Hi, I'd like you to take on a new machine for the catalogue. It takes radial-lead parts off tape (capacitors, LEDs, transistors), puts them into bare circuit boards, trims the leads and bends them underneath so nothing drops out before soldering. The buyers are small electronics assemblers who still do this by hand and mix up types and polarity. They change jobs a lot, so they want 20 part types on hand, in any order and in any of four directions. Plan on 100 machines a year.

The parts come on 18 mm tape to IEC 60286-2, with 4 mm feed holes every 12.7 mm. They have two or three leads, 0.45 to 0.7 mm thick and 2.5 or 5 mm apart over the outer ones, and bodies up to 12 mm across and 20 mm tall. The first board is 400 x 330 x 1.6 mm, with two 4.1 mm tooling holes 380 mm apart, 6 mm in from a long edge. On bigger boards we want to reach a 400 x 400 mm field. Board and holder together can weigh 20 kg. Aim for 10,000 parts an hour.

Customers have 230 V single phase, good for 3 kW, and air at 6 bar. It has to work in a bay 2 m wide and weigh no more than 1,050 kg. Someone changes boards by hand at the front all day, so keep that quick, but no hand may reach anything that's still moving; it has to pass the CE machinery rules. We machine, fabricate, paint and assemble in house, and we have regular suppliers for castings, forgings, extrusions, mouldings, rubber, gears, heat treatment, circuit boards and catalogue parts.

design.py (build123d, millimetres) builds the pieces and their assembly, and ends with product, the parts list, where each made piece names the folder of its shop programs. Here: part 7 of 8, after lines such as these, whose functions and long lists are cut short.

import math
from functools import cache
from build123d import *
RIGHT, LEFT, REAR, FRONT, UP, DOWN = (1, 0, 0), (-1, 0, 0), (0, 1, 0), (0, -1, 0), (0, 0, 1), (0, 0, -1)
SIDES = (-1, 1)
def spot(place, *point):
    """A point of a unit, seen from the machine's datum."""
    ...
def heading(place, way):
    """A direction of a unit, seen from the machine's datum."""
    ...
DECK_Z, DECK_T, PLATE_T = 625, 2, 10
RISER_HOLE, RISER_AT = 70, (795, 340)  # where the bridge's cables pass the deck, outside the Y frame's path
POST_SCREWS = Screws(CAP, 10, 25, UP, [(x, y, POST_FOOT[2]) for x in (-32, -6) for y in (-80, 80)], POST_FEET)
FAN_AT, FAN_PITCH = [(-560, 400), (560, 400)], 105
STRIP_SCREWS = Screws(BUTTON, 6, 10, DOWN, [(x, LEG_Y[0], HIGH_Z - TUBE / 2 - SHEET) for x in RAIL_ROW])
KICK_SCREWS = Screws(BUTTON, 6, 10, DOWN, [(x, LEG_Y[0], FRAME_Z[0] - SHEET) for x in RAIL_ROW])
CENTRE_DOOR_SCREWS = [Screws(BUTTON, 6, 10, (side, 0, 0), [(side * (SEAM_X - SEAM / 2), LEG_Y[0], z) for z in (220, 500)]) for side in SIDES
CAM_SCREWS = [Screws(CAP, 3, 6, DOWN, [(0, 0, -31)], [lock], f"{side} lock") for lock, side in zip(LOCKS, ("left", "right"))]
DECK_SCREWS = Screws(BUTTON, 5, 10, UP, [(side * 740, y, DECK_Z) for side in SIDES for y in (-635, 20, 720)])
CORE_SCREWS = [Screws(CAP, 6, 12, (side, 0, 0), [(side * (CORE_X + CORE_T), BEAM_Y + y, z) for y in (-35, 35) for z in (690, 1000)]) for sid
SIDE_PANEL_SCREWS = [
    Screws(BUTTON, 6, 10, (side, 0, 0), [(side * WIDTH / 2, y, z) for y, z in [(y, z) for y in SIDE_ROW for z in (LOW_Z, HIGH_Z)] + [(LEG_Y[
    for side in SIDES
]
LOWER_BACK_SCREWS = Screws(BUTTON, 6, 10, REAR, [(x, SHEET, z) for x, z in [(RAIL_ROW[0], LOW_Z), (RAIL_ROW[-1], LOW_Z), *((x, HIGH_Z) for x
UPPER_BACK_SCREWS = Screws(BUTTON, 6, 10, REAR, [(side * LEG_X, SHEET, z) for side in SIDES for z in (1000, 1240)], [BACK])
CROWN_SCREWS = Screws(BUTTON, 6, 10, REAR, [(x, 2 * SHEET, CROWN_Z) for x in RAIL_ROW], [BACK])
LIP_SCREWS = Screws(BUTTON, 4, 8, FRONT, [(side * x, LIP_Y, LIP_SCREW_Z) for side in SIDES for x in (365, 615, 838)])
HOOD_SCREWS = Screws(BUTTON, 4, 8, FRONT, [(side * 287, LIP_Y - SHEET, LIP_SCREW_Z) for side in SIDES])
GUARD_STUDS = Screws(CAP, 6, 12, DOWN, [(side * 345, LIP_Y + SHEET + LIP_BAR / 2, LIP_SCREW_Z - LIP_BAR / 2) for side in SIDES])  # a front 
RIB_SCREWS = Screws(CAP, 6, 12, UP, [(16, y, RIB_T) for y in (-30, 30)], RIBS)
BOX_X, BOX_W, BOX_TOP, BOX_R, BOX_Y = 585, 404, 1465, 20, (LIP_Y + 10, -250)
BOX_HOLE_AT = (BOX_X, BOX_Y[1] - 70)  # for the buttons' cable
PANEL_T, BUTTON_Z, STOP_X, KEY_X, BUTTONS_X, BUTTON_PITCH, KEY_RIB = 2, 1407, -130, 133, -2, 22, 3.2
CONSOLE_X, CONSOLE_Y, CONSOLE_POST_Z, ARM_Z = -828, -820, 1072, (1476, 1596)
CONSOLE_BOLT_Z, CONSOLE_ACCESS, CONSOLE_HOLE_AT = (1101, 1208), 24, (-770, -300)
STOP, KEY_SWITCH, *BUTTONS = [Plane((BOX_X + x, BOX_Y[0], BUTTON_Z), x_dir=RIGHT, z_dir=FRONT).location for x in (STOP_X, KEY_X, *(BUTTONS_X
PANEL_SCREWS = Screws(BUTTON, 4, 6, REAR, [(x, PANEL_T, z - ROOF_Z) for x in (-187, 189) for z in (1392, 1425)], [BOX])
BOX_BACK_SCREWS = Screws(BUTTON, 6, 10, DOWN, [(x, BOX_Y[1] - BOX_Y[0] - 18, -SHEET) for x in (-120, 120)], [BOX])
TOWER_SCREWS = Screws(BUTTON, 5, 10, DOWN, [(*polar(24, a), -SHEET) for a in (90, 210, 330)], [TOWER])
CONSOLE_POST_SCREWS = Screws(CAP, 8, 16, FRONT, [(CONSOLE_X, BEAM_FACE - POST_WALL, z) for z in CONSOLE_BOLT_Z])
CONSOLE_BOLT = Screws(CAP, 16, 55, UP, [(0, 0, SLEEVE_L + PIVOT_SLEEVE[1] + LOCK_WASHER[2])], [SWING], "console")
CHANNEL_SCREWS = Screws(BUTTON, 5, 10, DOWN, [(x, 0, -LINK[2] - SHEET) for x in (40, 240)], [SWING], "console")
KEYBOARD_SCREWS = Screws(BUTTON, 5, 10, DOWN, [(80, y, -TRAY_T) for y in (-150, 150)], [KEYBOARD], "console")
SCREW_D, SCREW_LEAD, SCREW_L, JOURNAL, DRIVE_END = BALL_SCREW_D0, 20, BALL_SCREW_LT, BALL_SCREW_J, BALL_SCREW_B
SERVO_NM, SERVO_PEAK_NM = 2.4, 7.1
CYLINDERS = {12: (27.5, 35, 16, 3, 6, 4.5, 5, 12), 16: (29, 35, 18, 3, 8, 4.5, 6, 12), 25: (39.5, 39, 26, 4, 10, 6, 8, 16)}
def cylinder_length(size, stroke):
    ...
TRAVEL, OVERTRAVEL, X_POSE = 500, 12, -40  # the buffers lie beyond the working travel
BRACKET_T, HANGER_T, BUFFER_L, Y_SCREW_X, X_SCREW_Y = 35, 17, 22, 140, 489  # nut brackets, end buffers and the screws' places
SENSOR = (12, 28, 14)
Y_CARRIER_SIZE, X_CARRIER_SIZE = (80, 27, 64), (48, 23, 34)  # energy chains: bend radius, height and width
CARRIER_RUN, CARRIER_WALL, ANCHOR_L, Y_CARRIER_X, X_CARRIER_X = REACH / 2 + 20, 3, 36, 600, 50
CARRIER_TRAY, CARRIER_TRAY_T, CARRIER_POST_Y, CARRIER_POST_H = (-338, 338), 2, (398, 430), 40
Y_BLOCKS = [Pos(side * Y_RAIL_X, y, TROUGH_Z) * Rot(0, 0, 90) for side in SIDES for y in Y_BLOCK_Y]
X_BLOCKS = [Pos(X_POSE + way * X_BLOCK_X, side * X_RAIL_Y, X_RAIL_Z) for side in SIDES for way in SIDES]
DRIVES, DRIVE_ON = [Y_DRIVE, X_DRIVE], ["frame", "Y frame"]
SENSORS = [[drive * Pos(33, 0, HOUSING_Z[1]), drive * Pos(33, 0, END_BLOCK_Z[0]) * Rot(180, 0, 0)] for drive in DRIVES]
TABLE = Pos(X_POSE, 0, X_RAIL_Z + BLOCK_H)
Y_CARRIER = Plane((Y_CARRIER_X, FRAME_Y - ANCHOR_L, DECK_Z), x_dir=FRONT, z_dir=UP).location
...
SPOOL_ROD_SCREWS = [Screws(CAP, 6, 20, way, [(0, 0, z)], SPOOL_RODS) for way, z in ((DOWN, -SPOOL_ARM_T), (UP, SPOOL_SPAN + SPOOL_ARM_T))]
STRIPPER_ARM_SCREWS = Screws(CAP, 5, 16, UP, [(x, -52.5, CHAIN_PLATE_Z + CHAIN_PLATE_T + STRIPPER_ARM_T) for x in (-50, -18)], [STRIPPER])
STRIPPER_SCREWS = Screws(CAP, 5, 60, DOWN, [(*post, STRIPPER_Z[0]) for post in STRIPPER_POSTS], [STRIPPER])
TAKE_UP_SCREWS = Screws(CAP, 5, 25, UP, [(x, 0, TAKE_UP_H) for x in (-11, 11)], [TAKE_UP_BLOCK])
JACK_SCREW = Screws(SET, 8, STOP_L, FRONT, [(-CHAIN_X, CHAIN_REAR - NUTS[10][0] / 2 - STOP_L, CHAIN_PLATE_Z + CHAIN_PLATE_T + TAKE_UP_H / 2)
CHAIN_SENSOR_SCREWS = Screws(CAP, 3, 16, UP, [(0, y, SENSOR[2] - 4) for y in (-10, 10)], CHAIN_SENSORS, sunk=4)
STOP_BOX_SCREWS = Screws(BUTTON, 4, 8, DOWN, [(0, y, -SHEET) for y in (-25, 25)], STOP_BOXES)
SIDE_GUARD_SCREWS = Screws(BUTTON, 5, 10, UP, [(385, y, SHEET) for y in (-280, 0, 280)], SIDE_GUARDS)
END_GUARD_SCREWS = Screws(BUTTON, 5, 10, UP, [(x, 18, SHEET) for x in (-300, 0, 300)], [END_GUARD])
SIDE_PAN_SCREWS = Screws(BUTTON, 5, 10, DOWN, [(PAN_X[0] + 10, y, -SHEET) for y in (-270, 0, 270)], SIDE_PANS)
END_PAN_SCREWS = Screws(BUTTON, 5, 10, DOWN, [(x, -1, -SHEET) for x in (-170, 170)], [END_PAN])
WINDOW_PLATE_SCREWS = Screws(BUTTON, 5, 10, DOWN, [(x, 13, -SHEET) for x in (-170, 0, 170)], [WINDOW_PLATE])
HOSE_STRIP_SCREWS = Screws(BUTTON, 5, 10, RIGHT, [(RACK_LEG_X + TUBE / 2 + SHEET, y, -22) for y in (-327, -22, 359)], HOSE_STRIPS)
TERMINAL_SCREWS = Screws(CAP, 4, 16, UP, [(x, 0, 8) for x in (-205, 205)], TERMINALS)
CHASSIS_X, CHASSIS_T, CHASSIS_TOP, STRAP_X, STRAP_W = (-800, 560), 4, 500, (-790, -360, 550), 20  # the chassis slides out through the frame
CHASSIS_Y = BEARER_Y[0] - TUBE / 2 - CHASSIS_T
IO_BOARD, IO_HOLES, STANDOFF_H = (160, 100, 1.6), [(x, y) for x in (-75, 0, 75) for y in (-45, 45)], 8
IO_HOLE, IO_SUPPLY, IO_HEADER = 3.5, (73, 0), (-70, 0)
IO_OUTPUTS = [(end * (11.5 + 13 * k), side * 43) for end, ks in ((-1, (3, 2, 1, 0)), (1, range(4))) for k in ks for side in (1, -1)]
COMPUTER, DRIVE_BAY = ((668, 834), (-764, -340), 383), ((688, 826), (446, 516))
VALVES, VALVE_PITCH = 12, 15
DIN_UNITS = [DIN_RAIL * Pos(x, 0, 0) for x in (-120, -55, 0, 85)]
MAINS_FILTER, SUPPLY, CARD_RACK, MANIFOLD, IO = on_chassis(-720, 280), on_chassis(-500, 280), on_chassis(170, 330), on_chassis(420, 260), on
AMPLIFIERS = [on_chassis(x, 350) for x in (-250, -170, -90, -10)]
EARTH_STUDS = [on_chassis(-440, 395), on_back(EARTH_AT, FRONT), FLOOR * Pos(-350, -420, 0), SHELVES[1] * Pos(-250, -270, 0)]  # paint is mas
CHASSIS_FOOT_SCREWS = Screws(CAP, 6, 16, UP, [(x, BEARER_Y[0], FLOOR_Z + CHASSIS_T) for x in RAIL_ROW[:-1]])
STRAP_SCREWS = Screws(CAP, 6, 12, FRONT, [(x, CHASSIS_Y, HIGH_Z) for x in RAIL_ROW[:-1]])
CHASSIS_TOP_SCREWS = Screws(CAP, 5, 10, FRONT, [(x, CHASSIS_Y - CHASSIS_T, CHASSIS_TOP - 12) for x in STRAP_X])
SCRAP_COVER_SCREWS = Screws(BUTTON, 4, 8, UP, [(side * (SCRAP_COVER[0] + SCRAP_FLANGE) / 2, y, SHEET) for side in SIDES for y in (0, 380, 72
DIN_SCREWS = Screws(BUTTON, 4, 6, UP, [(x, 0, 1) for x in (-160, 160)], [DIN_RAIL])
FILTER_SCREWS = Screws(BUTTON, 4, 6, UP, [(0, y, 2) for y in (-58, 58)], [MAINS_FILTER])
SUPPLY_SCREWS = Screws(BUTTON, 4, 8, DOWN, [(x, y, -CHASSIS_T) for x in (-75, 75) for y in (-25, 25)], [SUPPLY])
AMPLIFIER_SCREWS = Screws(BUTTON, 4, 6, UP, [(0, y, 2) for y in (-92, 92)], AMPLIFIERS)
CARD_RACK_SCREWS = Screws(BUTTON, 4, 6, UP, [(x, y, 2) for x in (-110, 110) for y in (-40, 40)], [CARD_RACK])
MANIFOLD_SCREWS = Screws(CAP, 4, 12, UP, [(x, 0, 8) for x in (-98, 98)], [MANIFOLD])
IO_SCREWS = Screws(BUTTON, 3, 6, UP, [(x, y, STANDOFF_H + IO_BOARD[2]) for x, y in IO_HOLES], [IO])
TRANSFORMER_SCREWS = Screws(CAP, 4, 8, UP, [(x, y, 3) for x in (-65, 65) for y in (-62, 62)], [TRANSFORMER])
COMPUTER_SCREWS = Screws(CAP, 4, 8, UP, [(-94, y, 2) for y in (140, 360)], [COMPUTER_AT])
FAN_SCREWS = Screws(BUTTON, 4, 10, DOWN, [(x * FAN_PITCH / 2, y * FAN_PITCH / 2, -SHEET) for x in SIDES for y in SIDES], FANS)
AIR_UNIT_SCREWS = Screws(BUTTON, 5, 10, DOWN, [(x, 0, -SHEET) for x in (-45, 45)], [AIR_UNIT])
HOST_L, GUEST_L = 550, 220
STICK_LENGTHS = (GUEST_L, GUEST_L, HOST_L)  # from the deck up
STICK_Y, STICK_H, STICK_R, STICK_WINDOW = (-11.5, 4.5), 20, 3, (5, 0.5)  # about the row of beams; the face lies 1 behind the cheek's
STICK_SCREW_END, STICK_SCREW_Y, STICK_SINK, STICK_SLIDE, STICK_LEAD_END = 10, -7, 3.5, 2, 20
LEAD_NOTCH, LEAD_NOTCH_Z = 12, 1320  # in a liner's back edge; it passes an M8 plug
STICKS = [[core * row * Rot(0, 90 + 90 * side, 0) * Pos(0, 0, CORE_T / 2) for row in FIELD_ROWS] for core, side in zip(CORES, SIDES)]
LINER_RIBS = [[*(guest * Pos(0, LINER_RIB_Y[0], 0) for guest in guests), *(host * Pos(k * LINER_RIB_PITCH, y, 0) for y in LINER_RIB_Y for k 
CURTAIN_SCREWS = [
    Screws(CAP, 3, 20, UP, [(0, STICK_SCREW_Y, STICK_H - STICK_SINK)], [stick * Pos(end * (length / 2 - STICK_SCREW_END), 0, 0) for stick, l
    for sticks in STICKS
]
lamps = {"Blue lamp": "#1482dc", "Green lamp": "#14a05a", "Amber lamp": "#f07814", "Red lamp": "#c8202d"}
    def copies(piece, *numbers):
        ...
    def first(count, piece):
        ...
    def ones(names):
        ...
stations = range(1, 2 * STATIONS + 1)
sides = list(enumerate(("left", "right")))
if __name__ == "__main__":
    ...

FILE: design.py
    couples = [
        {"follows": "Y screw", "drive": "Y", "ratio": -360 / SCREW_LEAD, "between": ["Ball screw-1", "Ball nut-1"], "unit": True},
        {"follows": "X screw", "drive": "X", "ratio": 360 / SCREW_LEAD, "between": ["Ball screw-2", "Ball nut-2"], "unit": True},
        {"follows": "table wheel", "drive": "table", "between": ["Drive tyre-1", "Disc-1"], "friction": True},
        *({"follows": f"centring roller {k}", "drive": "table", "between": [f"Centring roller-{k}", "Disc-1"], "friction": True} for k in (1, 2, 3)),
        {"follows": "head pinion", "drive": "head slide", "ratio": -math.degrees(1 / PITCH_R), "between": ["Pinion shaft-1", "Rack-1"]},
        *({"follows": f"{name} actuator", "drive": f"{name} turn", "between": [f"Actuator pulley-{k + 1}", f"Spindle pulley-{k + 1}"], "belt": f"Turn belt-{k + 1}"} for k, name in enumerate(UNIT_NAMES)),
        *({"follows": f"idler {k}", "drive": "chain", "between": [f"Idler sprocket-{k}", "Drive sprocket-1"], "belt": "Chain-1"} for k in (1, 2, 3)),
    ]

    def spring(copy, seat, size, on, moves):
        return {"copy": copy, "from": [on, spot(seat, 0, 0, 0)], "to": [moves, spot(seat, 0, 0, size[2])]}

    def drive(name, by, rated, peak, speed, **more):
        return {"joint": name, "by": by, "rated": round(rated, 1), "peak": round(peak, 1), "speed": speed, **more}

    def air(name, cylinder, k, newtons, speed):
        return drive(name, [f"{cylinder}-{k}", f"{cylinder} rod-{k}"], newtons, newtons, speed)

    THRUST = 2 * math.pi * 0.9 / (SCREW_LEAD / 1000)  # newtons for each newton metre at a ball screw
    drives = [
        *(drive(axis, [f"Servo motor-{k}", f"Servo shaft-{k}"], SERVO_NM * THRUST, SERVO_PEAK_NM * THRUST, 500) for k, axis in ((1, "Y"), (2, "X"))),
        drive("table", ones("Air motor, Air motor shaft"), 0.55 * DISC_D / WHEEL_D, 0.6 * DISC_D / WHEEL_D, 90),
        air("table lock", "Lock cylinder", 1, 90, 150),
        drive("head slide", ones("Head motor, Head motor shaft"), 950 * SERVO_NM / PITCH_R, 950 * SERVO_PEAK_NM / PITCH_R, 1000, brake=True),
        *(drive(f"{name} turn", [f"Rotary actuator-{k + 1}", f"Rotary actuator shaft-{k + 1}"], 1.4, 1.4, 900) for k, name in enumerate(UNIT_NAMES)),
        air("pusher", "Pusher cylinder", 1, 51, 500),  # on its way back; 68 N down
        air("clinch lift", "Lift cylinder", 1, 247, 400),
        *(air(f"{side} cutter", "Cutter cylinder", k + 1, 295, 150) for k, side in sides),
        *(air(f"{side} opener", "Jaw opener", k + 1, 42, 100) for k, side in sides),
        drive("transfer", ones("Transfer cylinder, Transfer rods"), 100, 100, 700),  # on its way back; 135 N forward
        air("nipper", "Nipper cylinder", 1, 90, 300),  # on its way back; 121 N to cut
        drive("chain", ones("Chain motor, Chain motor shaft"), 12, 36, 900),
        *(air(f"feed {k}", "Feed cylinder", k, 51, 300) for k in stations),
        *(drive(f"knife {k}", [f"Knife slide-{k}", f"Knife table-{k}"], 51, 51, 300) for k in stations),  # on its way back; 68 N to cut
    ]

    # ==================================================================== joins and the order of assembly
    def join(how, *pairs):
        return [[a, b, how] for one, many in pairs for a in ([one] if isinstance(one, str) else one) for b in ([many] if isinstance(many, str) else many)]

    def cheek_parts(k):
        """A cheek's outer shell and its tape, its liner and its tape, and its ribs."""
        hand, count = ("Left", "Right")[k - 1], len(LINER_RIBS[0])
        inner, outer = copies("Rim tape", 2 * k - 1, 2 * k)[:: SIDES[k - 1]]
        return f"{hand} cheek shell-1", outer, f"{hand} cheek liner-1", inner, first(k * count, "Liner rib")[-count:]

    def cheek_bonds(k):
        shell, outer, liner, inner, ribs = cheek_parts(k)
        return (f"Cheek core-{k}", [outer, inner]), (shell, outer), (liner, [inner, *ribs])

    joins = [
        *join(  # MIG fillet welds
            "weld",
            (copies("Leg", 1, 2), copies("Long rail", 1, 2)), (copies("Leg", 3, 4), copies("Long rail", 3, 4)),
            (copies("Leg", 1, 3), copies("Side rail", 1, 3)), (copies("Leg", 2, 4), copies("Side rail", 2, 4)),
            ("Long rail-5", copies("Side rail", 1, 2)), (copies("Long rail", 6, 7), copies("Side rail", 3, 4)), (first(2, "Mullion"), copies("Long rail", 1, 2)),
            *((f"Leg-{k}", f"Foot plate-{k}") for k in (1, 2, 3, 4)), ("Long rail-1", copies("Foot plate", 5, 6)),
            ("Leg-1", copies("Pivot bracket", 1, 2)), ("Leg-2", copies("Pivot bracket", 3, 4)), ("Floor pan-1", copies("Long rail", 1, 3, 5)),
            ("Top plate-1", [*copies("Long rail", 2, 4, 6, 7), *copies("Side rail", 3, 4), *first(2, "Upright")]), ("Long rail-8", first(2, "Upright")),
            *((f"Post-{k}", [f"Post foot-{k}", "Cross beam-1"]) for k in (1, 2)), ("Cross beam-1", first(2, "Plate hanger")), ("Roof bar-1", first(2, "Roof rib")),
            ("Console post-1", ones("Post cap, Console arm")), ("Arm nose-1", ones("Console arm, Knuckle bottom, Knuckle top")),
            *((f"Rack leg-{k}", [f"Foot plate-{k + 6}", f"Station rail-{(k + 1) // 2}", f"Rack brace-{2 - k % 2}", f"Rack sill-{2 - k % 2}", *first(2, "Tape shelf")]) for k in (1, 2, 3, 4)),
        ),
        *join("weld", ("Left door-1", copies("Door lug", 1, 2)), ("Right door-1", copies("Door lug", 3, 4)), ("Box wrap-1", ones("Roof, Box bezel"))),  # TIG, dressed flush
        *join(
            "glue",
            *cheek_bonds(1), *cheek_bonds(2), *((f"Side strip-{k}", f"Strip corner-{k}") for k in (1, 2)),
            *((f"{name}-{k}", f"Buffer-{2 * k - 1 + end}") for k in (1, 2) for end, name in enumerate(("Bearing housing", "End block"))),
            ("Console tray-1", "Wrist rest-1"), ("Cable channel-1", "Cable clamp-1"), ("Clinch base-1", "Scrap tube-1"),
        ),
        *join(
            "press",  # grommets snap in by a lip, and clinch nuts and studs take the sheet into an undercut
            ("Floor pan-1", "Earth stud-3"), ("Tape shelf-2", "Earth stud-4"), ("Roof-1", [*first(4, "Clinch nut"), *copies("Large grommet", 1, 3)]), ("Top plate-1", first(3, "Deck grommet")), ("Box back-1", copies("Clinch nut", 5, 6)), ("Console tray-1", "Small grommet-1"),
            ("Lower back panel-1", ["Small grommet-2", "Large grommet-2", "Earth stud-2"]), ("Chassis plate-1", "Earth stud-1"), ("Console link-1", "Stop pin-1"), ("Chain-1", first(CLIPS, "Clip")), ("Disc-1", first(4, "Fixture dowel")), ("Fixture bar-1", first(2, "Board pin")),
            *((f"Ball screw-{k}", [*copies("Thrust bearing inner", 2 * k - 1, 2 * k), f"Bearing 6002 inner-{k}"]) for k in (1, 2)), ("Pinion shaft-1", copies("Bearing 6002 inner", 3, 4)),
            *((f"Bearing housing-{k}", copies("Thrust bearing outer", 2 * k - 1, 2 * k)) for k in (1, 2)), ("Right head plate-1", "Bearing 6002 outer-3"), ("Left head plate-1", "Bearing 6002 outer-4"),
            *((f"{name}-{k}", copies(f"Bearing 6804 {ring}", 2 * k - 1, 2 * k)) for k in (1, 2) for name, ring in (("Spindle", "inner"), ("Slide", "outer"))),
            ("Head guide plate-1", "Spindle bush-1"), ("Clinch top-1", "Spindle bush-2"), ("Jaw holder-1", first(2, "Jaw pin")), ("Pusher rod-1", "Pusher tip-1"),
            *((name, copies("Locating dowel", 2 * k + 1, 2 * k + 2)) for k, name in enumerate(("Frame beam-1", "Frame beam-2", "Head back plate-1", "Clinch base-1"))),
            ("Notch block-1", "Home pin-1"), ("Clinch yoke-1", first(2, "Cutter bush")), ("Nipper arm-1", [*first(2, "Fork dowel"), "Nipper bush-1"]), ("Nipper-1", "Fork pin-1"),
        ),
        *join("clamp", *((f"Coupling-{k}", [f"Ball screw-{k}", f"Servo shaft-{k}"]) for k in (1, 2)), ("Coupling-3", ones("Pinion shaft, Head motor shaft"))),
        *join("rests", ("Scrap bin-1", "Floor pan-1"), ("Tape bin-1", "Deck-1")),
        *join("snap", ("Mounting rail-1", ones("Circuit breakers, Contactor, Safety relay, Terminal row")), *((f"Ball screw-{k}", f"Circlip-{k}") for k in (1, 2))),
    ]

    def put(names, way=UP, travel=150, **more):
        straight = {} if {"path", "in_place"} & set(more) else {"from": list(way), "travel": travel}
        return {"put": [names] if isinstance(names, str) else list(names), **straight, **more}

    def fasten(*sets):
        """The steps that drive sets of screws, one for each side that they come from."""
        ways = {}
        for s in sets:
            for name, place in zip(s.names, s.places):
                ways.setdefault((tuple(heading(place, UP)), s.length + s.sunk + 5), []).append(name)
        return [put(names, way, travel) for (way, travel), names in ways.items()]

    def bench(name, steps, way=UP, travel=400, **more):
        """A unit that is built aside and then put in whole."""
        return [{"group": name, "steps": steps}, put(f"@{name}", way, travel, **more)]

    def bearing(kind, *numbers):
        return [f"{kind} {ring}-{k}" for k in numbers for ring in ("inner", "outer")]

    def cylinder(name, *numbers):
        return [f"{name}{part}-{k}" for k in numbers for part in ("", " rod")]

    def motor_end(k, place, motor, shaft, motor_screws):
        back = heading(place, DOWN)
        return [put(f"Coupling-{k}", back, 70), put([motor, shaft], back, 45), *fasten(motor_screws), put(COUPLING_SCREWS[k - 1].names, heading(place, REAR), 50)]

    def screw_drive(k, bracket):
        place = DRIVES[k - 1]
        ahead, back = heading(place, UP), heading(place, DOWN)
        return [
            put([f"Ball screw-{k}", f"Ball nut-{k}"]), put(bracket, ahead, 400), *fasten(NUT_SCREWS[k - 1]),
            *bench(f"fixed bearing {k}", [put(f"Bearing housing-{k}"), put(f"Buffer-{2 * k - 1}", ahead, 30), put(f"Limit sensor-{2 * k - 1}", ahead, 30), *fasten(SENSOR_SCREWS[k - 1][0])], back, 110),
            put(bearing("Thrust bearing", 2 * k - 1), back, 70), put(bearing("Thrust bearing", 2 * k), back, 70), put(f"Bearing spacer-{k}", back, 60), put(f"Lock nut-{k}", back, 50),
            put(f"Motor bell-{k}", back, 90), *fasten(BELL_SCREWS[k - 1]), *motor_end(k, place, f"Servo motor-{k}", f"Servo shaft-{k}", MOTOR_SCREWS[k - 1]),
            *bench(f"floating bearing {k}", [put(f"End block-{k}"), put(f"Buffer-{2 * k}", back, 30), put(f"Limit sensor-{2 * k}", back, 30), *fasten(SENSOR_SCREWS[k - 1][1])], ahead, 60),
            put(bearing("Bearing 6002", k), ahead, 30), put(f"Circlip-{k}", ahead, 15),
        ]

    def turning_slide(k):
        """Slide, bearings, spindle, actuator and belt, for the head or the clinch."""
        away, toward = heading(UNITS[k - 1], UP), heading(UNITS[k - 1], DOWN)
        return [
            put(f"Slide-{k}"), put(bearing("Bearing 6804", 2 * k - 1), toward, 20), put(bearing("Bearing 6804", 2 * k), away, 20), put(f"Spindle-{k}", away, 170),
            put(copies("Guide shoe", 2 * k - 1, 2 * k), FRONT, 40), *fasten(*SHOE_SCREWS[k - 1]),
            put([f"Rotary actuator-{k}", f"Rotary actuator shaft-{k}"], away, 70), *fasten(ACTUATOR_SCREWS[k - 1]),
            put([f"Spindle pulley-{k}", f"Actuator pulley-{k}"], toward, 130), *fasten(PULLEY_SCREWS[k - 1], PINION_PULLEY_SCREWS[k - 1]), {"put": [f"Turn belt-{k}"], "in_place": "threaded"},
        ]

    def door(k, name):
        lock = [put([f"Door lock barrel-{k}", f"Door lock spindle-{k}"], FRONT, 40), put(f"Door lock nut-{k}", REAR, 35), put(f"Door lock cam-{k}", REAR, 10), *fasten(CAM_SCREWS[k - 1])]
        pivots = [put(f"Pivot screw-{2 * k - 1 + end}", path=[[0, 0, rise], [0, 25, 0], [100 * SIDES[k - 1], 0, 0]]) for end, rise in enumerate((25, -25))]
        return [*bench(name.lower(), [put(f"{name}-1"), put(copies("Door lug", 2 * k - 1, 2 * k), REAR, 70), *lock], path=[[12 * SIDES[k - 1], 0, 0], [0, -120, 0]]), *pivots]

    def cheek(k, end):
        shell, outer, liner, inner, ribs = cheek_parts(k)
        outside, bay = (SIDES[k - 1], 0, 0), (-SIDES[k - 1], 0, 0)
        sticks = [f"Light curtain {end}-1", *first(2, f"Light curtain guest {end}")]
        return bench(f"cheek {k}", [
            put(f"Cheek core-{k}"), put(outer, outside, 30), put(shell, outside, 30), put(inner, bay, 30),
            *bench(f"liner {k}", [put(liner), put(ribs, outside, 30)], bay, 30), put(sticks, bay, 30), *fasten(CURTAIN_SCREWS[k - 1]),
        ], UP, 40)

    def dispenser(k):
        place, two = DISPENSERS[k - 1], slice(2 * k - 2, 2 * k)
        outward, aside, inward = heading(place, RIGHT), heading(place, FRONT), heading(KNIVES[k - 1], UP)
        return bench(f"dispenser {k}", [
            put(f"Dispenser body-{k}"), put(f"Feed slide-{k}", UP, 20), put(cylinder("Feed cylinder", k), outward, 60), put(FEED_SCREWS.names[two], outward, 60),
            put(f"Pawl spring-{k}", aside, 30), put(f"Feed pawl-{k}", UP, 20), put(f"Pawl pivot-{k}", UP, 20),
            put(f"Track plate-{k}", aside, 15), put([*TRACK_PLATE_SCREWS.names[two], f"Tape detent-{k}"], aside, 20), put(DETENT_SCREWS.names[two], aside, 10),
            put([f"Knife slide-{k}", f"Knife table-{k}"], UP, 40), put(KNIFE_SLIDE_SCREWS.names[two], DOWN, 30), put(f"Tape knife-{k}", inward, 10), *fasten(KNIFE_SCREWS[k - 1]),
        ], path=[[20 * v for v in outward], [0, 0, 50]])

    def spools(k):
        return bench(f"spools {k}", [put(f"Spool rod-{k}"), *(put(f"Tape spool-{STATIONS * (k - 1) + n + 1}", REAR, round(SPOOL_SPAN)) for n in range(STATIONS))], UP, 60)

    def energy_chain(axis):
        return put(first(2, f"{axis} chain anchor"), UP, 60)

    fork = [
        put("Nipper arm-1"), put("Nipper bush-1", UP, 20), put("Fork finger-1", DOWN, 20), put("Nipper anvil-1", DOWN, 20), put(first(2, "Fork dowel"), UP, 20), *fasten(NIPPER_ANVIL_SCREW),
        *bench("nipper lever", [put("Nipper-1"), put("Fork spring-1", UP, 20), put("Fork pin-1", UP, 20)], DOWN, 20), put("Nipper pivot-1", UP, 20),
        *bench("nipper drive", [put("Nipper lug-1"), put(cylinder("Nipper cylinder", 1), RIGHT, 30), *fasten(NIPPER_CYLINDER_SCREWS), put("Nipper shoe-1", LEFT, 30)], DOWN, 30), *fasten(NIPPER_LUG_SCREWS),
    ]
    stripper = [put("Stripper arm-1"), put(first(2, "Stripper post"), DOWN, 20), put("Tab stripper-2", DOWN, 20), put(first(2, "Stripper spacer"), DOWN, 20), put("Tab stripper-1", DOWN, 20), *fasten(STRIPPER_SCREWS)]

    def rail_screws(fixings, blocks, places):
        """A rail's blocks are pushed aside for the screws that they cover."""
        covered = [name for name, at in zip(fixings.names, fixings.places) if any((at.position - place.position).length < 46 for place in places)]
        return [put([name for name in fixings.names if name not in covered], UP, 70), put(covered, UP, 70, aside={name: [100 * v for v in heading(place, RIGHT)] for name, place in zip(blocks, places)})]

    def press_clips():
        ways = {}
        for name, place in zip(first(CLIPS, "Clip"), CLIP_PLACES):
            ways.setdefault(tuple(round(60 * v) for v in heading(place, FRONT)), []).append(name)
        return [put(names, path=[[0, 0, CLIP_T + 1], list(way)]) for way, names in ways.items()]

    base = [
        put(first(4, "Leg")), put(copies("Long rail", 1, 2), FRONT, 80), put(copies("Long rail", 3, 4), REAR, 80), put(copies("Side rail", 1, 3), LEFT, 80), put(copies("Side rail", 2, 4), RIGHT, 80),
        put("Long rail-5", DOWN, 80), put(copies("Long rail", 6, 7), UP, 80), put(first(6, "Foot plate"), DOWN, 30), put(first(4, "Pivot bracket"), FRONT, 30),
        put("Floor pan-1", FRONT, 1600), put(first(2, "Mullion"), FRONT, 80), put("Top plate-1"), put(first(2, "Upright")), put("Long rail-8"),
        put(first(6, "Nut M20"), DOWN, 30), put(first(6, "Levelling foot"), DOWN, 40),
    ]
    electrics = [
        put("Chassis strap-1", path=[[0, -10, 0], [0, 0, -70], [-1600, 0, 0]]), put(STRAP_SCREWS.names, path=[[0, -30, 0], [0, 0, -120], [0, -450, 0]]),
        *bench("chassis", [
            put("Chassis plate-1"), put(ones("Mounting rail, Mains filter, Power supply, Card rack, Valve manifold, Earth stud") + first(4, "Servo amplifier") + first(len(IO_HOLES), "Standoff"), FRONT, 30), put("IO board-1", FRONT, 30),
            *fasten(DIN_SCREWS, FILTER_SCREWS, SUPPLY_SCREWS, AMPLIFIER_SCREWS, CARD_RACK_SCREWS, MANIFOLD_SCREWS, IO_SCREWS), put(ones("Circuit breakers, Contactor, Safety relay, Terminal row"), FRONT, 30),
        ], path=[[0, -20, 0], [-1600, 0, 0]]), *fasten(CHASSIS_FOOT_SCREWS, CHASSIS_TOP_SCREWS),
    ]
    order = [
        *base, *electrics, put("Scrap cover-1", REAR, 950), *fasten(SCRAP_COVER_SCREWS),
        *(step for k in (1, 2) for step in bench(f"side strip {k}", [put(f"Side strip-{k}"), put(f"Strip corner-{k}", (SIDES[k - 1], 0, 0), 30)], FRONT, 150)), put("Centre strip-1", FRONT, 150),
        put(first(2, "Side kick strip") + ["Centre kick strip-1"], FRONT, 150), *fasten(STRIP_SCREWS, KICK_SCREWS),
        put("Transformer-1", LEFT, 400), put("Earth stud-3", UP, 20), put(ones("Computer, Disc drives"), FRONT, 500), *fasten(TRANSFORMER_SCREWS, COMPUTER_SCREWS),
        put("Deck-1", UP, 30), *fasten(DECK_SCREWS), put(first(3, "Deck grommet"), UP, 30),
        *bench("bridge", [put("Cross beam-1"), put(first(2, "Post") + first(2, "Plate hanger"), DOWN, 30), put(first(2, "Post foot"), DOWN, 30)], UP, 50), *fasten(POST_SCREWS),
        *bench("clinch", [
            put("Clinch base-1"), put("Scrap tube-1", DOWN, 30), put(copies("Column", 1, 2), UP, 30),
            *bench("clinch slide", [*turning_slide(2), put("Lift lug-1", LEFT, 30), *fasten(LIFT_LUG_SCREWS)], UP, 200),
            *bench("clinch top", [put("Clinch top-1"), put("Spindle bush-2", UP, 30), put(cylinder("Lift cylinder", 1), DOWN, 30), *fasten(LIFT_SCREWS)], UP, 200),
            put(first(2, "Clinch rod"), UP, 170), *fasten(COLUMN_SCREWS, CLINCH_ROD_SCREWS, CLINCH_STOP), put("Nut M8-3", UP, 20),
            *bench("cutters", [
                put("Clinch yoke-1"), *(put(f"Cutter bush-{k + 1}", heading(place, DOWN), 40) for k, place in enumerate(CUT_CYLINDERS)),
                put(ones("Left anvil, Right anvil"), UP, 30), *fasten(ANVIL_SCREWS), put("Lead sensor-1", FRONT, 15), put("Lead sensor-2", REAR, 15),
                *(step for k, place in enumerate(CUT_CYLINDERS) for step in bench(f"cutter {k + 1}", [put(cylinder("Cutter cylinder", k + 1)), put(ones("Left cutter, Right cutter")[k], heading(place, UP), 30)], heading(place, DOWN), 80)), *fasten(*CUT_SCREWS),
            ], UP, 40), *fasten(YOKE_SCREW),
        ], UP, 450), *fasten(CLINCH_BASE_SCREWS), put(copies("Locating dowel", 7, 8), UP, 30),
        put(first(2, "Screw plinth"), UP, 30), *bench("Y drive", screw_drive(1, "Y nut hanger-1"), UP, 30), *fasten(HOUSING_SCREWS[0]),
        put(first(4, "Bed foot"), UP, 30), put(first(2, "Y bed"), UP, 60), *fasten(BED_SCREWS),
        *(put([f"Y rail-{k}", *copies("Y rail block", 2 * k - 1, 2 * k)], UP, 40) for k in (1, 2)), *rail_screws(Y_RAIL_SCREWS, first(4, "Y rail block"), Y_BLOCKS),
        put("Tray end-1", FRONT, 30), put("Tray cover-1", UP, 30), *fasten(TRAY_END_SCREWS, TRAY_COVER_SCREWS),
        put(ones("Left saddle, Right saddle"), UP, 40), *fasten(Y_BLOCK_SCREWS), energy_chain("Y"), *fasten(Y_ANCHOR_SCREWS[0]),
        put(first(2, "Frame beam"), UP, 60), *fasten(FRAME_BEAM_SCREWS, HANGER_NUT_SCREWS, Y_ANCHOR_SCREWS[1]), put(first(4, "Locating dowel"), UP, 60),
        put(first(2, "Frame end"), UP, 100), *fasten(FRAME_END_SCREWS),
        *(put([f"X rail-{k}", *copies("X rail block", 2 * k - 1, 2 * k)], UP, 40) for k in (1, 2)), *rail_screws(X_RAIL_SCREWS, first(4, "X rail block"), X_BLOCKS),
        *bench("X drive", screw_drive(2, "X nut block-1"), UP, 100), *fasten(HOUSING_SCREWS[1]),

        *bench("table", [
            put("Carriage-1"), *(put([f"Support stud-{k + 1}", f"Support roller-{k + 1}"], heading(place, UP), 30) for k, place in enumerate(SUPPORTS)),
            *(put([f"Centring stud-{k}", f"Centring roller-{k}"], UP, 30) for k in (1, 2, 3)), put(copies("Nut M8", 4, 5, 6), DOWN, 15), put(ones("Air motor, Air motor shaft"), DOWN, 50), *fasten(TABLE_MOTOR_SCREWS),
            put("Disc-1", UP, 30), put(ones("Drive hub, Drive tyre"), UP, 30), put(first(2, "Hold down") + first(4, "Notch block") + first(4, "Fixture dowel"), UP, 40), put(first(2, "Fixture bar"), UP, 30),
            put([*first(2, "Board pin"), "Home pin-1"], UP, 30), *fasten(WHEEL_SCREW, HOLD_DOWN_SCREWS, NOTCH_SCREWS, FIXTURE_SCREWS), put("Lock bracket-1", UP, 30), *fasten(LOCK_BRACKET_SCREWS),
            put(first(3, "Proximity switch"), heading(LOCK, RIGHT), 70), *fasten(*TABLE_SWITCH_SCREWS),
            *bench("table lock", [put(cylinder("Lock cylinder", 1)), put("Lock plunger-1", heading(LOCK_ROD, UP), 30)], heading(LOCK_ROD, DOWN), 90), *fasten(LOCK_CYLINDER_SCREWS),
            put("Workpiece-1", UP, 30), put(first(3, "Board latch"), UP, 20), put(first(3, "Thumb screw"), UP, 15),
        ], UP, 80), *fasten(X_BLOCK_SCREWS, X_NUT_SCREWS), put("Fascia-1", FRONT, 200), *fasten(FASCIA_SCREWS, WING_SCREWS),
        put("Carrier tray-1", UP, 50), put("Carrier post-1", UP, 50), *fasten(CARRIER_TRAY_SCREWS, CARRIER_POST_SCREWS), energy_chain("X"), *fasten(*X_ANCHOR_SCREWS), put(copies("Nut M4", 5, 6), REAR, 15),
        *bench("head", [
            put("Head back plate-1"), put(["Head guide plate-1", "Head tie bar-1"], FRONT, 30), put("Spindle bush-1", UP, 30), *fasten(HEAD_LOW_STOP), put("Nut M8-2", UP, 40),
            *bench("head slide", [*turning_slide(1), put("Rack-1", RIGHT, 30), *fasten(RACK_SCREWS)], UP, 200),
            put("Pinion shaft-1", RIGHT, 320), put("Left head plate-1", LEFT, 40),
            *bench("head drive side", [put("Right head plate-1"), put(bearing("Bearing 6002", 3), RIGHT, 20), put("Motor bell-3", RIGHT, 30), *fasten(HEAD_BELL_SCREWS)], RIGHT, 90), *fasten(*HEAD_SIDE_SCREWS),
            put(bearing("Bearing 6002", 4), LEFT, 30), *motor_end(3, HEAD_DRIVE, "Head motor-1", "Head motor shaft-1", HEAD_MOTOR_SCREWS),
            put("Head top bar-1", UP, 30), put(first(2, "Head rod"), UP, 210), *fasten(TOP_BAR_SCREWS, HEAD_ROD_SCREWS, HEAD_STOPS), put(["Nut M8-1", "Proximity switch-4"], UP, 40), *fasten(HEAD_SWITCH_SCREW),
            *bench("pusher", [put(cylinder("Pusher cylinder", 1)), put("Pusher rod-1", DOWN, 30)], UP, 220), *fasten(PUSHER_CYLINDER_SCREWS),
            put("Jaw holder-1", DOWN, 60), *fasten(HOLDER_SCREW), put("Pusher tip-1", DOWN, 20), put("Jaw spring-1", LEFT, 25), put("Jaw spring-2", RIGHT, 25), put("Jaw-1", LEFT, 35), put("Jaw-2", RIGHT, 35), put(first(2, "Jaw pin"), REAR, 35),
            put(cylinder("Jaw opener", 1), LEFT, 20), put(cylinder("Jaw opener", 2), RIGHT, 20), *fasten(OPENER_SCREWS),
            put(first(2, "Head foot block"), FRONT, 20), put("Sensor bracket-1", LEFT, 30), *fasten(FOOT_BLOCK_SCREWS, SENSOR_BRACKET_SCREWS),
            put("Hole sensor-1", UP, 30), *fasten(HOLE_SENSOR_SCREW), put(first(2, "Flow control"), UP, 20),
        ], FRONT, 300), *fasten(HEAD_MOUNT_SCREWS), put(copies("Locating dowel", 5, 6), FRONT, 35), put(ones("Turn valve, Pusher valve, Service socket"), FRONT, 30), *fasten(BEAM_VALVE_SCREWS, SOCKET_SCREWS),
        *bench("lower back", [put("Lower back panel-1"), put(first(2, "Fan") + ["Earth stud-2"], FRONT, 30), put(["Small grommet-2", "Large grommet-2"], REAR, 20), put(ones("Isolator handle, Cable gland, Air service unit"), REAR, 30), put(ones("Isolator, Gland nut"), FRONT, 30), *fasten(FAN_SCREWS, AIR_UNIT_SCREWS)], REAR, 100), *fasten(LOWER_BACK_SCREWS),
        *bench("sequencer frame", [
            put(first(4, "Rack leg")), put(first(2, "Rack sill"), DOWN, 80), put(first(2, "Tape shelf"), REAR, 800), put(first(2, "Rack brace"), UP, 80), put(first(2, "Station rail"), UP, 30), put(copies("Foot plate", 7, 8, 9, 10), DOWN, 30),
            put(copies("Nut M20", 7, 8, 9, 10), DOWN, 30), put(copies("Levelling foot", 7, 8, 9, 10), DOWN, 40), put([*first(2, "Valve terminal"), "Earth stud-4"], UP, 30), *fasten(TERMINAL_SCREWS), put(first(4, "Nut M4"), DOWN, 15),
            put("Hose strip-1", LEFT, 30), put("Hose strip-2", RIGHT, 30), *fasten(HOSE_STRIP_SCREWS),
            put(copies("Spool arm", 1, 2), LEFT, 60), put(copies("Spool arm", 3, 4), RIGHT, 60), *fasten(SPOOL_ARM_SCREWS), *spools(1), *spools(2), *fasten(*SPOOL_ROD_SCREWS),
        ], REAR, 100), *fasten(TIE_SCREWS),
        *bench("chain track", [
            put("Chain plate-1"), put(first(2, "Long wear strip") + first(2, "Short wear strip"), DOWN, 30), *fasten(LONG_STRIP_SCREWS, SHORT_STRIP_SCREWS),
            put("Window plate-1", DOWN, 30), *fasten(WINDOW_PLATE_SCREWS),
            *(put([f"Idler stud-{k}", f"Idler sprocket-{k}"], DOWN, 60) for k in (1, 2, 3)), put(first(3, "Nut M10"), UP, 30),
            put(ones("Chain motor, Chain motor shaft"), UP, 70), *fasten(GEARBOX_SCREWS), put("Drive sprocket-1", DOWN, 50), *fasten(SPROCKET_SCREW),
            put("Chain-1", in_place="threaded"), *press_clips(),
            put(ones("Transfer cylinder, Transfer rods"), UP, 30), *bench("fork", fork, path=[[0, 120, 0], [0, 0, -80]]), put(first(2, "Fork post"), FRONT, 20), *fasten(TRANSFER_SCREWS, FORK_SCREWS),
            *bench("stripper", stripper, LEFT, 140), put("Take up block-1", UP, 20), put(first(2, "Chain sensor"), FRONT, 20), *fasten(STRIPPER_ARM_SCREWS, TAKE_UP_SCREWS, JACK_SCREW, CHAIN_SENSOR_SCREWS),
        ], REAR, 1700), put(copies("Column", 3, 5), REAR, 150), put(copies("Column", 4, 6), FRONT, 150), put(HANGER_SCREWS.names, DOWN, 73), *fasten(RACK_COLUMN_SCREWS),
        put(first(2, "Side pan"), path=[[0, 0, -46], [0, 950, 0]]), put(SIDE_PAN_SCREWS.names, DOWN, 300),
        *(step for k in stations for step in dispenser(k)), *fasten(DISPENSER_SCREWS),
        put("End pan-1", path=[[0, 0, -46], [0, 150, 0]]), put(END_PAN_SCREWS.names, DOWN, 300),
        put("Upper back panel-1", UP, 450), *fasten(UPPER_BACK_SCREWS), put("End guard-1", UP, 40),
        *(step for k in (1, 2) for step in bench(f"side guard {k}", [put(f"Side guard-{k}"), put([f"Stop box-{k}", f"Stop knob-{k}"], UP, 20), put(STOP_BOX_SCREWS.names[2 * k - 2 : 2 * k], DOWN, 15)], UP, 100)), *fasten(SIDE_GUARD_SCREWS, END_GUARD_SCREWS),
        put("Scrap bin-1", REAR, 950), put("Tape bin-1", REAR, 250), put("Centre door-1", FRONT, 150), *fasten(*CENTRE_DOOR_SCREWS),
        *door(1, "Left door"), *door(2, "Right door"),
        *cheek(1, "sender"), *cheek(2, "receiver"), *fasten(*CORE_SCREWS),
        *bench("roof frame", [put("Roof bar-1"), put(first(2, "Roof rib"), REAR, 30)], UP, 40), *fasten(RIB_SCREWS),
        *bench("roof", [
            put("Roof-1"), put("Box wrap-1", UP, 30), put("Box bezel-1", FRONT, 30), put("Large grommet-3", UP, 15), put(copies("Clinch nut", 1, 2), RIGHT, 10), put(copies("Clinch nut", 3, 4), LEFT, 10),
            put("Box panel-1", path=[[0, 6, 0], [0, 0, -130]]), *fasten(PANEL_SCREWS), put(ones("Stop switch, Stop mushroom, Key switch, Red button, Green button, White button, Yellow button"), FRONT, 70),
            put(first(2, "Switch nut") + first(4, "Button nut"), REAR, 250),
            *bench("box back", [put("Box back-1"), put(copies("Clinch nut", 5, 6), UP, 10)], REAR, 50), put("Large grommet-1", UP, 20), put(ones("Tower pole, Tower base, Tower buzzer") + [f"{name}-1" for name in lamps], UP, 30), *fasten(BOX_BACK_SCREWS, TOWER_SCREWS),
        ], UP, 100), put("Hood-1", UP, 150), *fasten(LIP_SCREWS, HOOD_SCREWS, GUARD_STUDS, CROWN_SCREWS),
        put("Side panel-1", LEFT, 30), put("Side panel-2", RIGHT, 30), *fasten(*SIDE_PANEL_SCREWS),
        *bench("console arm", [put("Console post-1"), put("Post cap-1", UP, 30), put("Console arm-1", FRONT, 30), put("Arm nose-1", FRONT, 40), put("Knuckle bottom-1", DOWN, 30), put("Knuckle top-1", UP, 30)], UP, 330), *fasten(CONSOLE_POST_SCREWS),
        *bench("console link", [put("Console link-1"), put("Stop pin-1", UP, 30), put("Friction disc-1", UP, 30), put("Cable channel-1", DOWN, 30), *fasten(CHANNEL_SCREWS), put("Cable clamp-1", DOWN, 20)], DOWN, 20), *(put(name, UP, 130) for name in ones("Friction washer, Pivot sleeve, Lock washer")), put(CONSOLE_BOLT.names, UP, 170),
        put("Console tray-1", UP, 30), put("Small grommet-1", RIGHT, 20), put(ones("Monitor, Monitor screen"), UP, 30), put("Clamping lever-1", DOWN, 70), put(ones("Keyboard, Wrist rest"), UP, 40), *fasten(KEYBOARD_SCREWS),
    ]

    # ==================================================================== cables and hoses
    def cable(d, finish, *corners):
        """Straight runs with round bends. A name among the corners is the body that carries those after it."""
        body, way = "frame", []
        for corner in corners:
            if isinstance(corner, str):
                body = corner
            else:
                way.append((body, Vector(corner)))
        through = []
        for k, ((body, a), (next_body, b)) in enumerate(zip(way, way[1:])):
            run = b - a
            if body == next_body:
                ends = [0 if n in (0, len(way) - 1) or way[n - 1][0] != way[n + 1][0] else min(3.5 * d, 0.48 * run.length) for n in (k, k + 1)]
                through += [[body, [round(v, 1) for v in point], [round(v, 3) for v in run.normalized()]] for point in (a + run.normalized() * ends[0], b - run.normalized() * ends[1])]
        return {"d": d, "finish": finish, "through": through}

    POWER, SIGNAL, PALE, HOSE, BLUE_HOSE = "black rubber", "#3c3e40 plastic", "#c8c4b4 plastic", "#202224 plastic", "#2864b4 plastic"
    SLOT_Z, FACE, ATTIC_Z, UNDER_BEAM_Z = CHASSIS_TOP + 23, CHASSIS_Y - CHASSIS_T, 1310, 1021

    def from_chassis(x, out, z):
        """From a socket that stands so far out from the chassis plate, and up to pass over its top edge."""
        return [(x, FACE - out, z), (x, FACE - out - 35, z), (x, FACE - out - 35, SLOT_Z)]

    def from_top(x, out, z):
        return [(x, FACE - out, z), (x, FACE - out, SLOT_Z)]

    def valve_x(k):
        return MANIFOLD.position.X + VALVE_PITCH * (k - (VALVES - 1) / 2)

    def from_manifold(k):
        return [(valve_x(k), FACE - 58, 290), (valve_x(k), FACE - 110, 290), (valve_x(k), FACE - 110, SLOT_Z)]

    def riser(start, side, lane, top):
        """On under the top plate and up through a riser hole, in one of its nine lanes."""
        x, y = side * RISER_AT[0] + 15 * (lane % 3 - 1), RISER_AT[1] + 15 * (lane // 3 - 1)
        return [*start, (start[-1][0], y, SLOT_Z), (x, y, SLOT_Z), (x, y, top)]

    def well(start, x, y, top):
        return [*start, (start[-1][0], y - 120, SLOT_Z), (x, y - 60, SLOT_Z), (x, y, SLOT_Z), (x, y, top)]

    def y_chain(start, lane, across):
        """Up on the deck, and through the Y energy chain to the back of the Y frame."""
        radius, height, _ = Y_CARRIER_SIZE
        way, low = riser(start, 1, lane, DECK_Z + 40), height / 2
        run = [[spot(Y_CARRIER, along, across, z) for along in ends] for ends, z in (((-ANCHOR_L - 60, CARRIER_RUN), low), ((CARRIER_RUN, -ANCHOR_L - 10), low + 2 * radius))]
        return [*way, (way[-1][0], run[0][0][1], DECK_Z + 40), *run[0], "Y frame", *run[1]]

    def x_chain(way, across):
        """On through the X energy chain, and round its post to the carriage's rear edge."""
        radius, height, _ = X_CARRIER_SIZE
        x, _, z = way[-1]
        loop, back = (spot(X_CARRIER, CARRIER_RUN - X_POSE / 2, across, height / 2 + rise) for rise in (0, 2 * radius))
        turn = X_POSE + X_CARRIER_X + ANCHOR_L + 24
        return [*way, (x, loop[1], z), (x, *loop[1:]), loop, "X carriage", back, (turn, *back[1:]), (turn, CARRIER_POST_Y[0] - 4, back[2])]

    def links(place, size, pose, fixed, moving):
        """An energy chain between its end brackets."""
        radius, height, width = size
        loop, count = CARRIER_RUN - pose / 2, math.ceil(width / height)
        for across in ((width - height) * (k / (count - 1) - 0.5) for k in range(count)):
            low, high = ([spot(place, along, across, height / 2 + rise) for along in ends] for ends, rise in (((0, loop), 0), ((loop, -pose), 2 * radius)))
            yield cable(height, "black plastic", fixed, *low, moving, *high)

    def to_lock(way):
        _, y, z = way[-1]
        return [*way, (X_POSE - 230, y, z), (X_POSE - 260, y + 10, TABLE.position.Z + LOCK_BRACKET[2] + 4)]

    def to_sequencer(start, x, z):
        return [*start, (start[-1][0], 500, SLOT_Z), (x, 700, z), (x, 900, z)]

    def from_console(d, finish, y, lane, end, *start):
        way = riser(end, -1, lane, ATTIC_Z)
        hole = (CONSOLE_HOLE_AT[0] + y, CONSOLE_HOLE_AT[1])
        return cable(d, finish, *way, (*hole, ATTIC_Z), (*hole, 1425), (-800 + y, -560, 1392), (-880 + y, -730, 1392), (-905 + y, -800, 1392), "console", (-868, CONSOLE_Y + y, 1421), *start)

    def pair(d, finish, way, *ends):
        """The two hoses of a cylinder or motor: side by side along the way, then one to each port."""
        beside = [corner if isinstance(corner, str) else Vector(corner) + Vector(1, 1, 1) * (0.75 * d) for corner in way]
        return [cable(d, finish, *run, *end) for run, end in zip((way, beside), ends)]

    def ports(place, size, stroke, out=22):
        mouth = CYLINDERS[size][0] / 2 + 4
        return [[spot(place, 0, mouth + out, z), spot(place, 0, mouth, z)] for z in (-7, 7 - cylinder_length(size, stroke))]

    def to_station(k, valve, lane):
        """From a row's valve terminal, up outside the rail and beside the station's dispenser."""
        terminal, (x, y, _) = TERMINALS[k // STATIONS], spot(DISPENSERS[k], 125, DISPENSER[1] + 5 + lane, 0)
        start = spot(terminal, TERMINAL_VALVES[0] + TERMINAL_VALVES[1] * (2 * (k % STATIONS) + valve - (TERMINAL_VALVES[2] - 1) / 2), lane - 10, 46)
        return [start, (*start[:2], 640), (x, (y + RACK_Y) / 2, 690), (x, y, 740), (x, y, 1000)]

    def station_lines(k):
        feed, knife, (height, depth) = FEED_CYLINDERS[k], KNIVES[k], KNIFE_SLIDE[1:]
        knife_ports = [[spot(knife, x, -height / 2 - out, 5 - depth) for out in (25, 3)] for x in (KNIFE_SLIDE[0][0] + 7, KNIFE_SLIDE[0][1] - 7)]
        return [
            *pair(4, BLUE_HOSE, to_station(k, 0, 7), *ports(feed, 12, DISPENSER_STROKE)), *pair(4, BLUE_HOSE, to_station(k, 1, 15), *knife_ports),
            cable(3, SIGNAL, *to_station(k, 0, 0)[:-1], spot(feed, -CYLINDERS[12][0] / 2 - 7, 0, -36.5), spot(feed, 3 - CYLINDERS[12][0] / 2, 0, -36.5)),
            cable(3, SIGNAL, *to_station(k, 1, 22), spot(knife, 34, -height / 2 - 25, 5 - depth), spot(knife, 34, -height / 2, 5 - depth)),
        ]

    def from_output(n):
        """From one of the IO board's terminals; the odd ones look up."""
        x, y = IO_OUTPUTS[n - 1]
        return [spot(IO, x, y, 12), spot(IO, x, y + math.copysign(22, y), 14), *([(IO.position.X + x, FACE - 14, SLOT_Z)] if y > 0 else [])]

    def curtain_leads(side, sticks):
        """From the safety relay up a riser and through the hollow cheek to the top stick, and on from stick to stick."""
        x, mouth = DIN_UNITS[2].position.X, [spot(sticks[-1], -side * (HOST_L / 2 + out), sum(STICK_Y) / 2, LEAD_NOTCH / 2) for out in (34, 0)]
        way = riser([(x + 6 * side, FACE - 62, 400.5), (x + 6 * side, FACE - 62, 368), (x + 20 * side, FACE - 12, 368), (x + 20 * side, FACE - 12, SLOT_Z)], side, 7, LEAD_NOTCH_Z)
        yield cable(5, SIGNAL, *way, (mouth[0][0], way[-1][1], LEAD_NOTCH_Z), *mouth)
        for low, high, length in zip(sticks, sticks[1:], STICK_LENGTHS[1:]):
            ends = [[spot(stick, along, STICK_Y[0] - out, STICK_H / 2) for out in (0, 18)] for stick, along in ((low, side * (STICK_LEAD_END - GUEST_L / 2)), (high, side * (length / 2 - STICK_LEAD_END)))]
            yield cable(3, SIGNAL, *ends[0], *ends[1][::-1])

    amps = [at.position.X - 14 for at in AMPLIFIERS]
    computer = lambda x, z: [(x, COMPUTER[1][1], z), (x, -200, z), (x, -200, SLOT_Z)]
    # Supply: 230 V 16 A by cord, gland, isolator, filter and breakers; the earth core goes to the earth terminals, and on to studs on chassis, back panel, base frame and sequencer.
    #   16 A: contactor, then four servo amplifiers (5 A, 15 A peak) for Y, X, head and chain; each has a motor and an encoder cable, and the head's motor cable feeds its brake.
    #   6 A: transformer 1000 VA, for computer and monitor.   4 A: supply 24 V 14.6 A, then the terminal row, which has a fuse for each branch.
    # 24 V: safety relay and light curtain (2 A), fans (1 A), service socket (2 A), IO board (2 A), card rack (4 A), and by its bus cable the two valve terminals (3.15 A; ten feeds and ten knives each, with their sensors).
    #   The card rack has the motion controller, four outputs for the manifold (nipper, fork approach, jaws, table creep), and inputs for the buttons and for the limit, home, table, chain, part, lead, hole and cylinder sensors.
    #   The IO board's sixteen 0.1 A outputs drive 2 W loads: eight coils of the manifold (table motor 2, lock, clinch lift, turn 2, cutters, transfer), three at the head and the tower's five.
    # Stop: both contacts of the three buttons (front, and each side of the sequencer) go in series to the safety relay, which drops the contactor, the head's brake and the air dump valve.
    #   The light curtain's two OSSD outputs go to the relay's second pair of inputs. A broken beam at once opens each amplifier's quick-stop input and dumps the air;
    #   0.1 s later the relay opens both channels of their safe torque off, by the same cable, and drops the brake. The white button, outside the field, resets it.
    cables = [
        cable(10, POWER, (-720, 1100, 6), (-720, 960, 6), (-720, 960, 250), (-720, 700, 250), (-720, 700, 480), (-720, 764, 480)),
        cable(10, POWER, (-705, 764, 495), (-705, 640, 495), (-765, 400, SLOT_Z), (-765, FACE - 100, SLOT_Z), (-765, FACE - 100, 260), (-730, FACE - 100, 260), (-730, FACE - 45, 260)),
        cable(6, POWER, (-720, FACE - 35, 330), (-720, FACE - 35, 407.5)),
        cable(6, POWER, (-720, FACE - 30, 492.5), (-720, FACE - 30, 525), (-655, FACE - 30, 525), (-655, FACE - 30, 489)),
        *(cable(6, POWER, (-670 + 10 * k, FACE - 45, 411), (-670 + 10 * k, FACE - 45, 370), (-670 + 10 * k, FACE - 235, 275 - 8 * k), (x, FACE - 235, 275 - 8 * k), (x, FACE - 205, 290), (x, FACE - 170, 290)) for k, x in enumerate(amps)),
        cable(6, POWER, (-702, FACE - 35, 407.5), (-702, FACE - 35, 360), (-400, FACE - 60, 360), (-400, FACE - 60, 315), (-400, FACE - 18, 315)),
        cable(8, POWER, *from_top(-738, 20, 492.5), (-738, -150, SLOT_Z), (-640, -150, 420), (-640, -150, 297)),
        cable(7, POWER, (-560, -150, 297), (-560, -150, 340), (700, -220, 340), (700, COMPUTER[1][1], 340)),
        cable(6, "red plastic", (-400, FACE - 18, 280), (-400, FACE - 85, 280), (-480, FACE - 85, 380), (-480, FACE - 25, 380), (-480, FACE - 25, 420)),
        cable(5, SIGNAL, *from_top(-560, 25, 480)[:1], (-560, FACE - 25, 525), (-595, FACE - 25, 525), (-595, FACE - 25, 499.5)),
        cable(5, SIGNAL, (-605, FACE - 60, 499.5), (-605, FACE - 60, 525), (-640, FACE - 45, 525), (-640, FACE - 45, 489)),
        cable(6, SIGNAL, (-475, FACE - 25, 480), (-475, FACE - 25, 505), (-380, FACE - 25, 480), (100, FACE - 25, 480), (100, FACE - 25, 396.5)),
        cable(6, SIGNAL, (-485, FACE - 25, 480), (-485, FACE - 25, 513), (-380, FACE - 45, 490), (530, FACE - 45, 490), spot(IO, 110, 0, 14), spot(IO, *IO_SUPPLY, 12)),
        *(cable(4, "green and yellow plastic", *way, spot(stud, 0, 0, 40), spot(stud, 0, 0, 8)) for stud, way in zip(EARTH_STUDS, ([(-467, FACE - 25, 420), (-467, FACE - 25, 395)], [*from_top(-545, 25, 480), (-545, 650, SLOT_Z)], [(-473, FACE - 25, 420), (-473, FACE - 25, 400), (-470, FACE - 87, 380), (-350, -420, 300)], [*to_sequencer(from_top(-538, 25, 480), 0, 456), (-250, 915, 500)]))),
        *(cable(7, SIGNAL, (x, FACE - 170, 408), (x, FACE - 245, 408), (86 + 24 * k, FACE - 245, 300 + 10 * k), (86 + 24 * k, FACE - 193, 300 + 10 * k)) for k, x in enumerate(amps)),
        cable(7, PALE, (254, FACE - 193, 300), (254, FACE - 235, 300), (620, FACE - 235, 300), (620, -280, 300), (740, -280, 300), (740, COMPUTER[1][1], 300)),
        cable(6, PALE, (270, FACE - 60, 370), (310, FACE - 60, 370), spot(IO, *IO_HEADER, 60), spot(IO, *IO_HEADER, 12)),
        *(cable(4, SIGNAL, *from_output(2 * k + 2), (valve_x(k), FACE - 45, 330), (valve_x(k), FACE - 45, 304)) for k in range(8)),
        *(cable(4, SIGNAL, (270, FACE - 150, 320 + 8 * k), (valve_x(8 + k), FACE - 150, 320 + 8 * k), (valve_x(8 + k), FACE - 45, 320 + 8 * k), (valve_x(8 + k), FACE - 45, 304)) for k in range(4)),
        *(cable(4, SIGNAL, *from_top(-530 + 8 * k, 25, 480), (-530 + 8 * k, 600, SLOT_Z), (x, 815, 500), (x, 815, z + 60)) for k, (x, z) in enumerate(FAN_AT)),
        cable(4, SIGNAL, *from_top(-610, 20, 499.5), (-610, 560, SLOT_Z), (720, 700, 490), (720, 900, 490), (755, 900, 470), (755, 857, 450)),
        # the light curtain, and the amplifiers' stop inputs
        *(lead for side, sticks in zip(SIDES, STICKS) for lead in curtain_leads(side, sticks)),

        *(cable(4, SIGNAL, *((-606 + 4 * k, FACE - out, z) for out, z in ((70, 499.5), (70, 548 - 5 * k), (195, 548 - 5 * k))), *((x - 7, FACE - out, z) for out, z in ((195, 548 - 5 * k), (195, 417), (170, 417)))) for k, x in enumerate(amps[::-1])),
        # the four servo motors
        *(cable(d, finish, *well(from_chassis(amps[0] + 6 * k, 170, z), 45, 228 + 14 * k, 700 + 12 * k), (50, 90, 700 + 12 * k), (92, 90, 700 + 12 * k), (92, -80 - 22 * k, 720), (Y_SCREW_X - 12, -80 - 22 * k, 720)) for k, (d, finish, z) in enumerate(((8, POWER, 325), (7, SIGNAL, 370)))),
        *(cable(d, finish, *y_chain(from_chassis(amps[1] + 6 * k, 170, z), k, 8 * k - 24), (576 + 8 * k, 484 + 10 * k, 830), (576 + 8 * k, 484 + 10 * k, 904), (556, 484 + 10 * k, 904)) for k, (d, finish, z) in enumerate(((8, POWER, 325), (7, SIGNAL, 370)))),
        *(cable(d, finish, *riser(from_chassis(amps[2] + 6 * k, 170, z), 1, 3 + k, UNDER_BEAM_Z), (245 + 12 * k, RISER_AT[1], UNDER_BEAM_Z), (245 + 12 * k, 61 + 10 * k, 1018), (305, 61 + 10 * k, 1018)) for k, (d, finish, z) in enumerate(((8, POWER, 325), (7, SIGNAL, 370)))),
        *(cable(d, finish, *to_sequencer(from_chassis(amps[3] + 6 * k, 170, z), 10, 465 + 10 * k), (300 + 12 * k, 920, 560), (300 + 12 * k, 1500, 560), (300 + 12 * k, 1500, 1155 + 20 * k), (CHAIN_X, 1540, 1155 + 20 * k), (CHAIN_X, CHAIN_REAR - 42, 1155 + 20 * k)) for k, (d, finish, z) in enumerate(((8, POWER, 325), (7, SIGNAL, 370)))),
        # sensors, buttons, lamps and valves
        *(cable(4, SIGNAL, *well(from_chassis(182, 193, z), x, y, 768), spot(at, 40, 0, 7), spot(at, SENSOR[0] / 2, 0, 7)) for at, z, x, y in zip(SENSORS[0], (350, 370), (35, 30), (255, 690))),
        *(cable(4, SIGNAL, *y_chain(from_chassis(206, 193, 350 + 10 * k), 2, 4 * k - 10), (590 + 4 * k, 438, 857 + 5 * k), spot(at, 18, 0, 7), spot(at, SENSOR[0] / 2, 0, 7)) for k, at in enumerate(SENSORS[1])),
        cable(4, SIGNAL, *riser(from_chassis(230, 193, 340), -1, 0, ATTIC_Z), (-45, 325, ATTIC_Z), (-45, -36, ATTIC_Z), spot(HEAD_SWITCH, 0, 0, PROXIMITY[1])),
        *(cable(4, SIGNAL, *riser(from_chassis(134, 193, 350 + 10 * k), 1, 8, UNDER_BEAM_Z), (150 + 6 * k, 355, UNDER_BEAM_Z), (150 + 6 * k, y, UNDER_BEAM_Z), (150 + 6 * k, y, z), (x, y, z)) for k, (x, y, z) in enumerate(spot(at, 0, -SENSOR[1] / 2, 7) for at in CHAIN_SENSORS)),
        *(cable(5, SIGNAL, *to_sequencer(from_top(-590, 60, 499.5), 3 * side, 484), (side * 290, 960, 560), (side * 290, RACK_Y, 560), (side * 290, RACK_Y, 1040), spot(at, -STOP_BOX[0] / 2, 0, 20)) for side, at in zip(SIDES, STOP_BOXES)),
        *(
            cable(3, SIGNAL, *well(from_chassis(134, 193, 370), 8, 228 + 6 * k, 790), (8, 140, 790), "clinch spindle", (28, 60, 800), (28, side * 45, 800), *tail)
            for k, side in enumerate(SIDES)
            for tail in ([spot(LEAD_SENSORS[k], 0, 0, out) for out in (25, LEAD_SENSOR[1])], [spot(CUT_CYLINDERS[k], 0, out, -20) for out in (45, 20)])
        ),
        cable(6, SIGNAL, *riser(from_chassis(230, 193, 350), -1, 0, ATTIC_Z), (SENSOR_X, 325, ATTIC_Z), (SENSOR_X, SENSOR_Y, ATTIC_Z), (SENSOR_X, SENSOR_Y, 1140)),
        cable(9, SIGNAL, *riser(from_top(-600, 40, 499.5), 1, 5, ATTIC_Z), (BOX_X, RISER_AT[1], ATTIC_Z), (*BOX_HOLE_AT, ATTIC_Z), (*BOX_HOLE_AT, BUTTON_Z + 10), (BOX_X + STOP_X, -350, BUTTON_Z), spot(STOP, 0, 0, -48.4)),
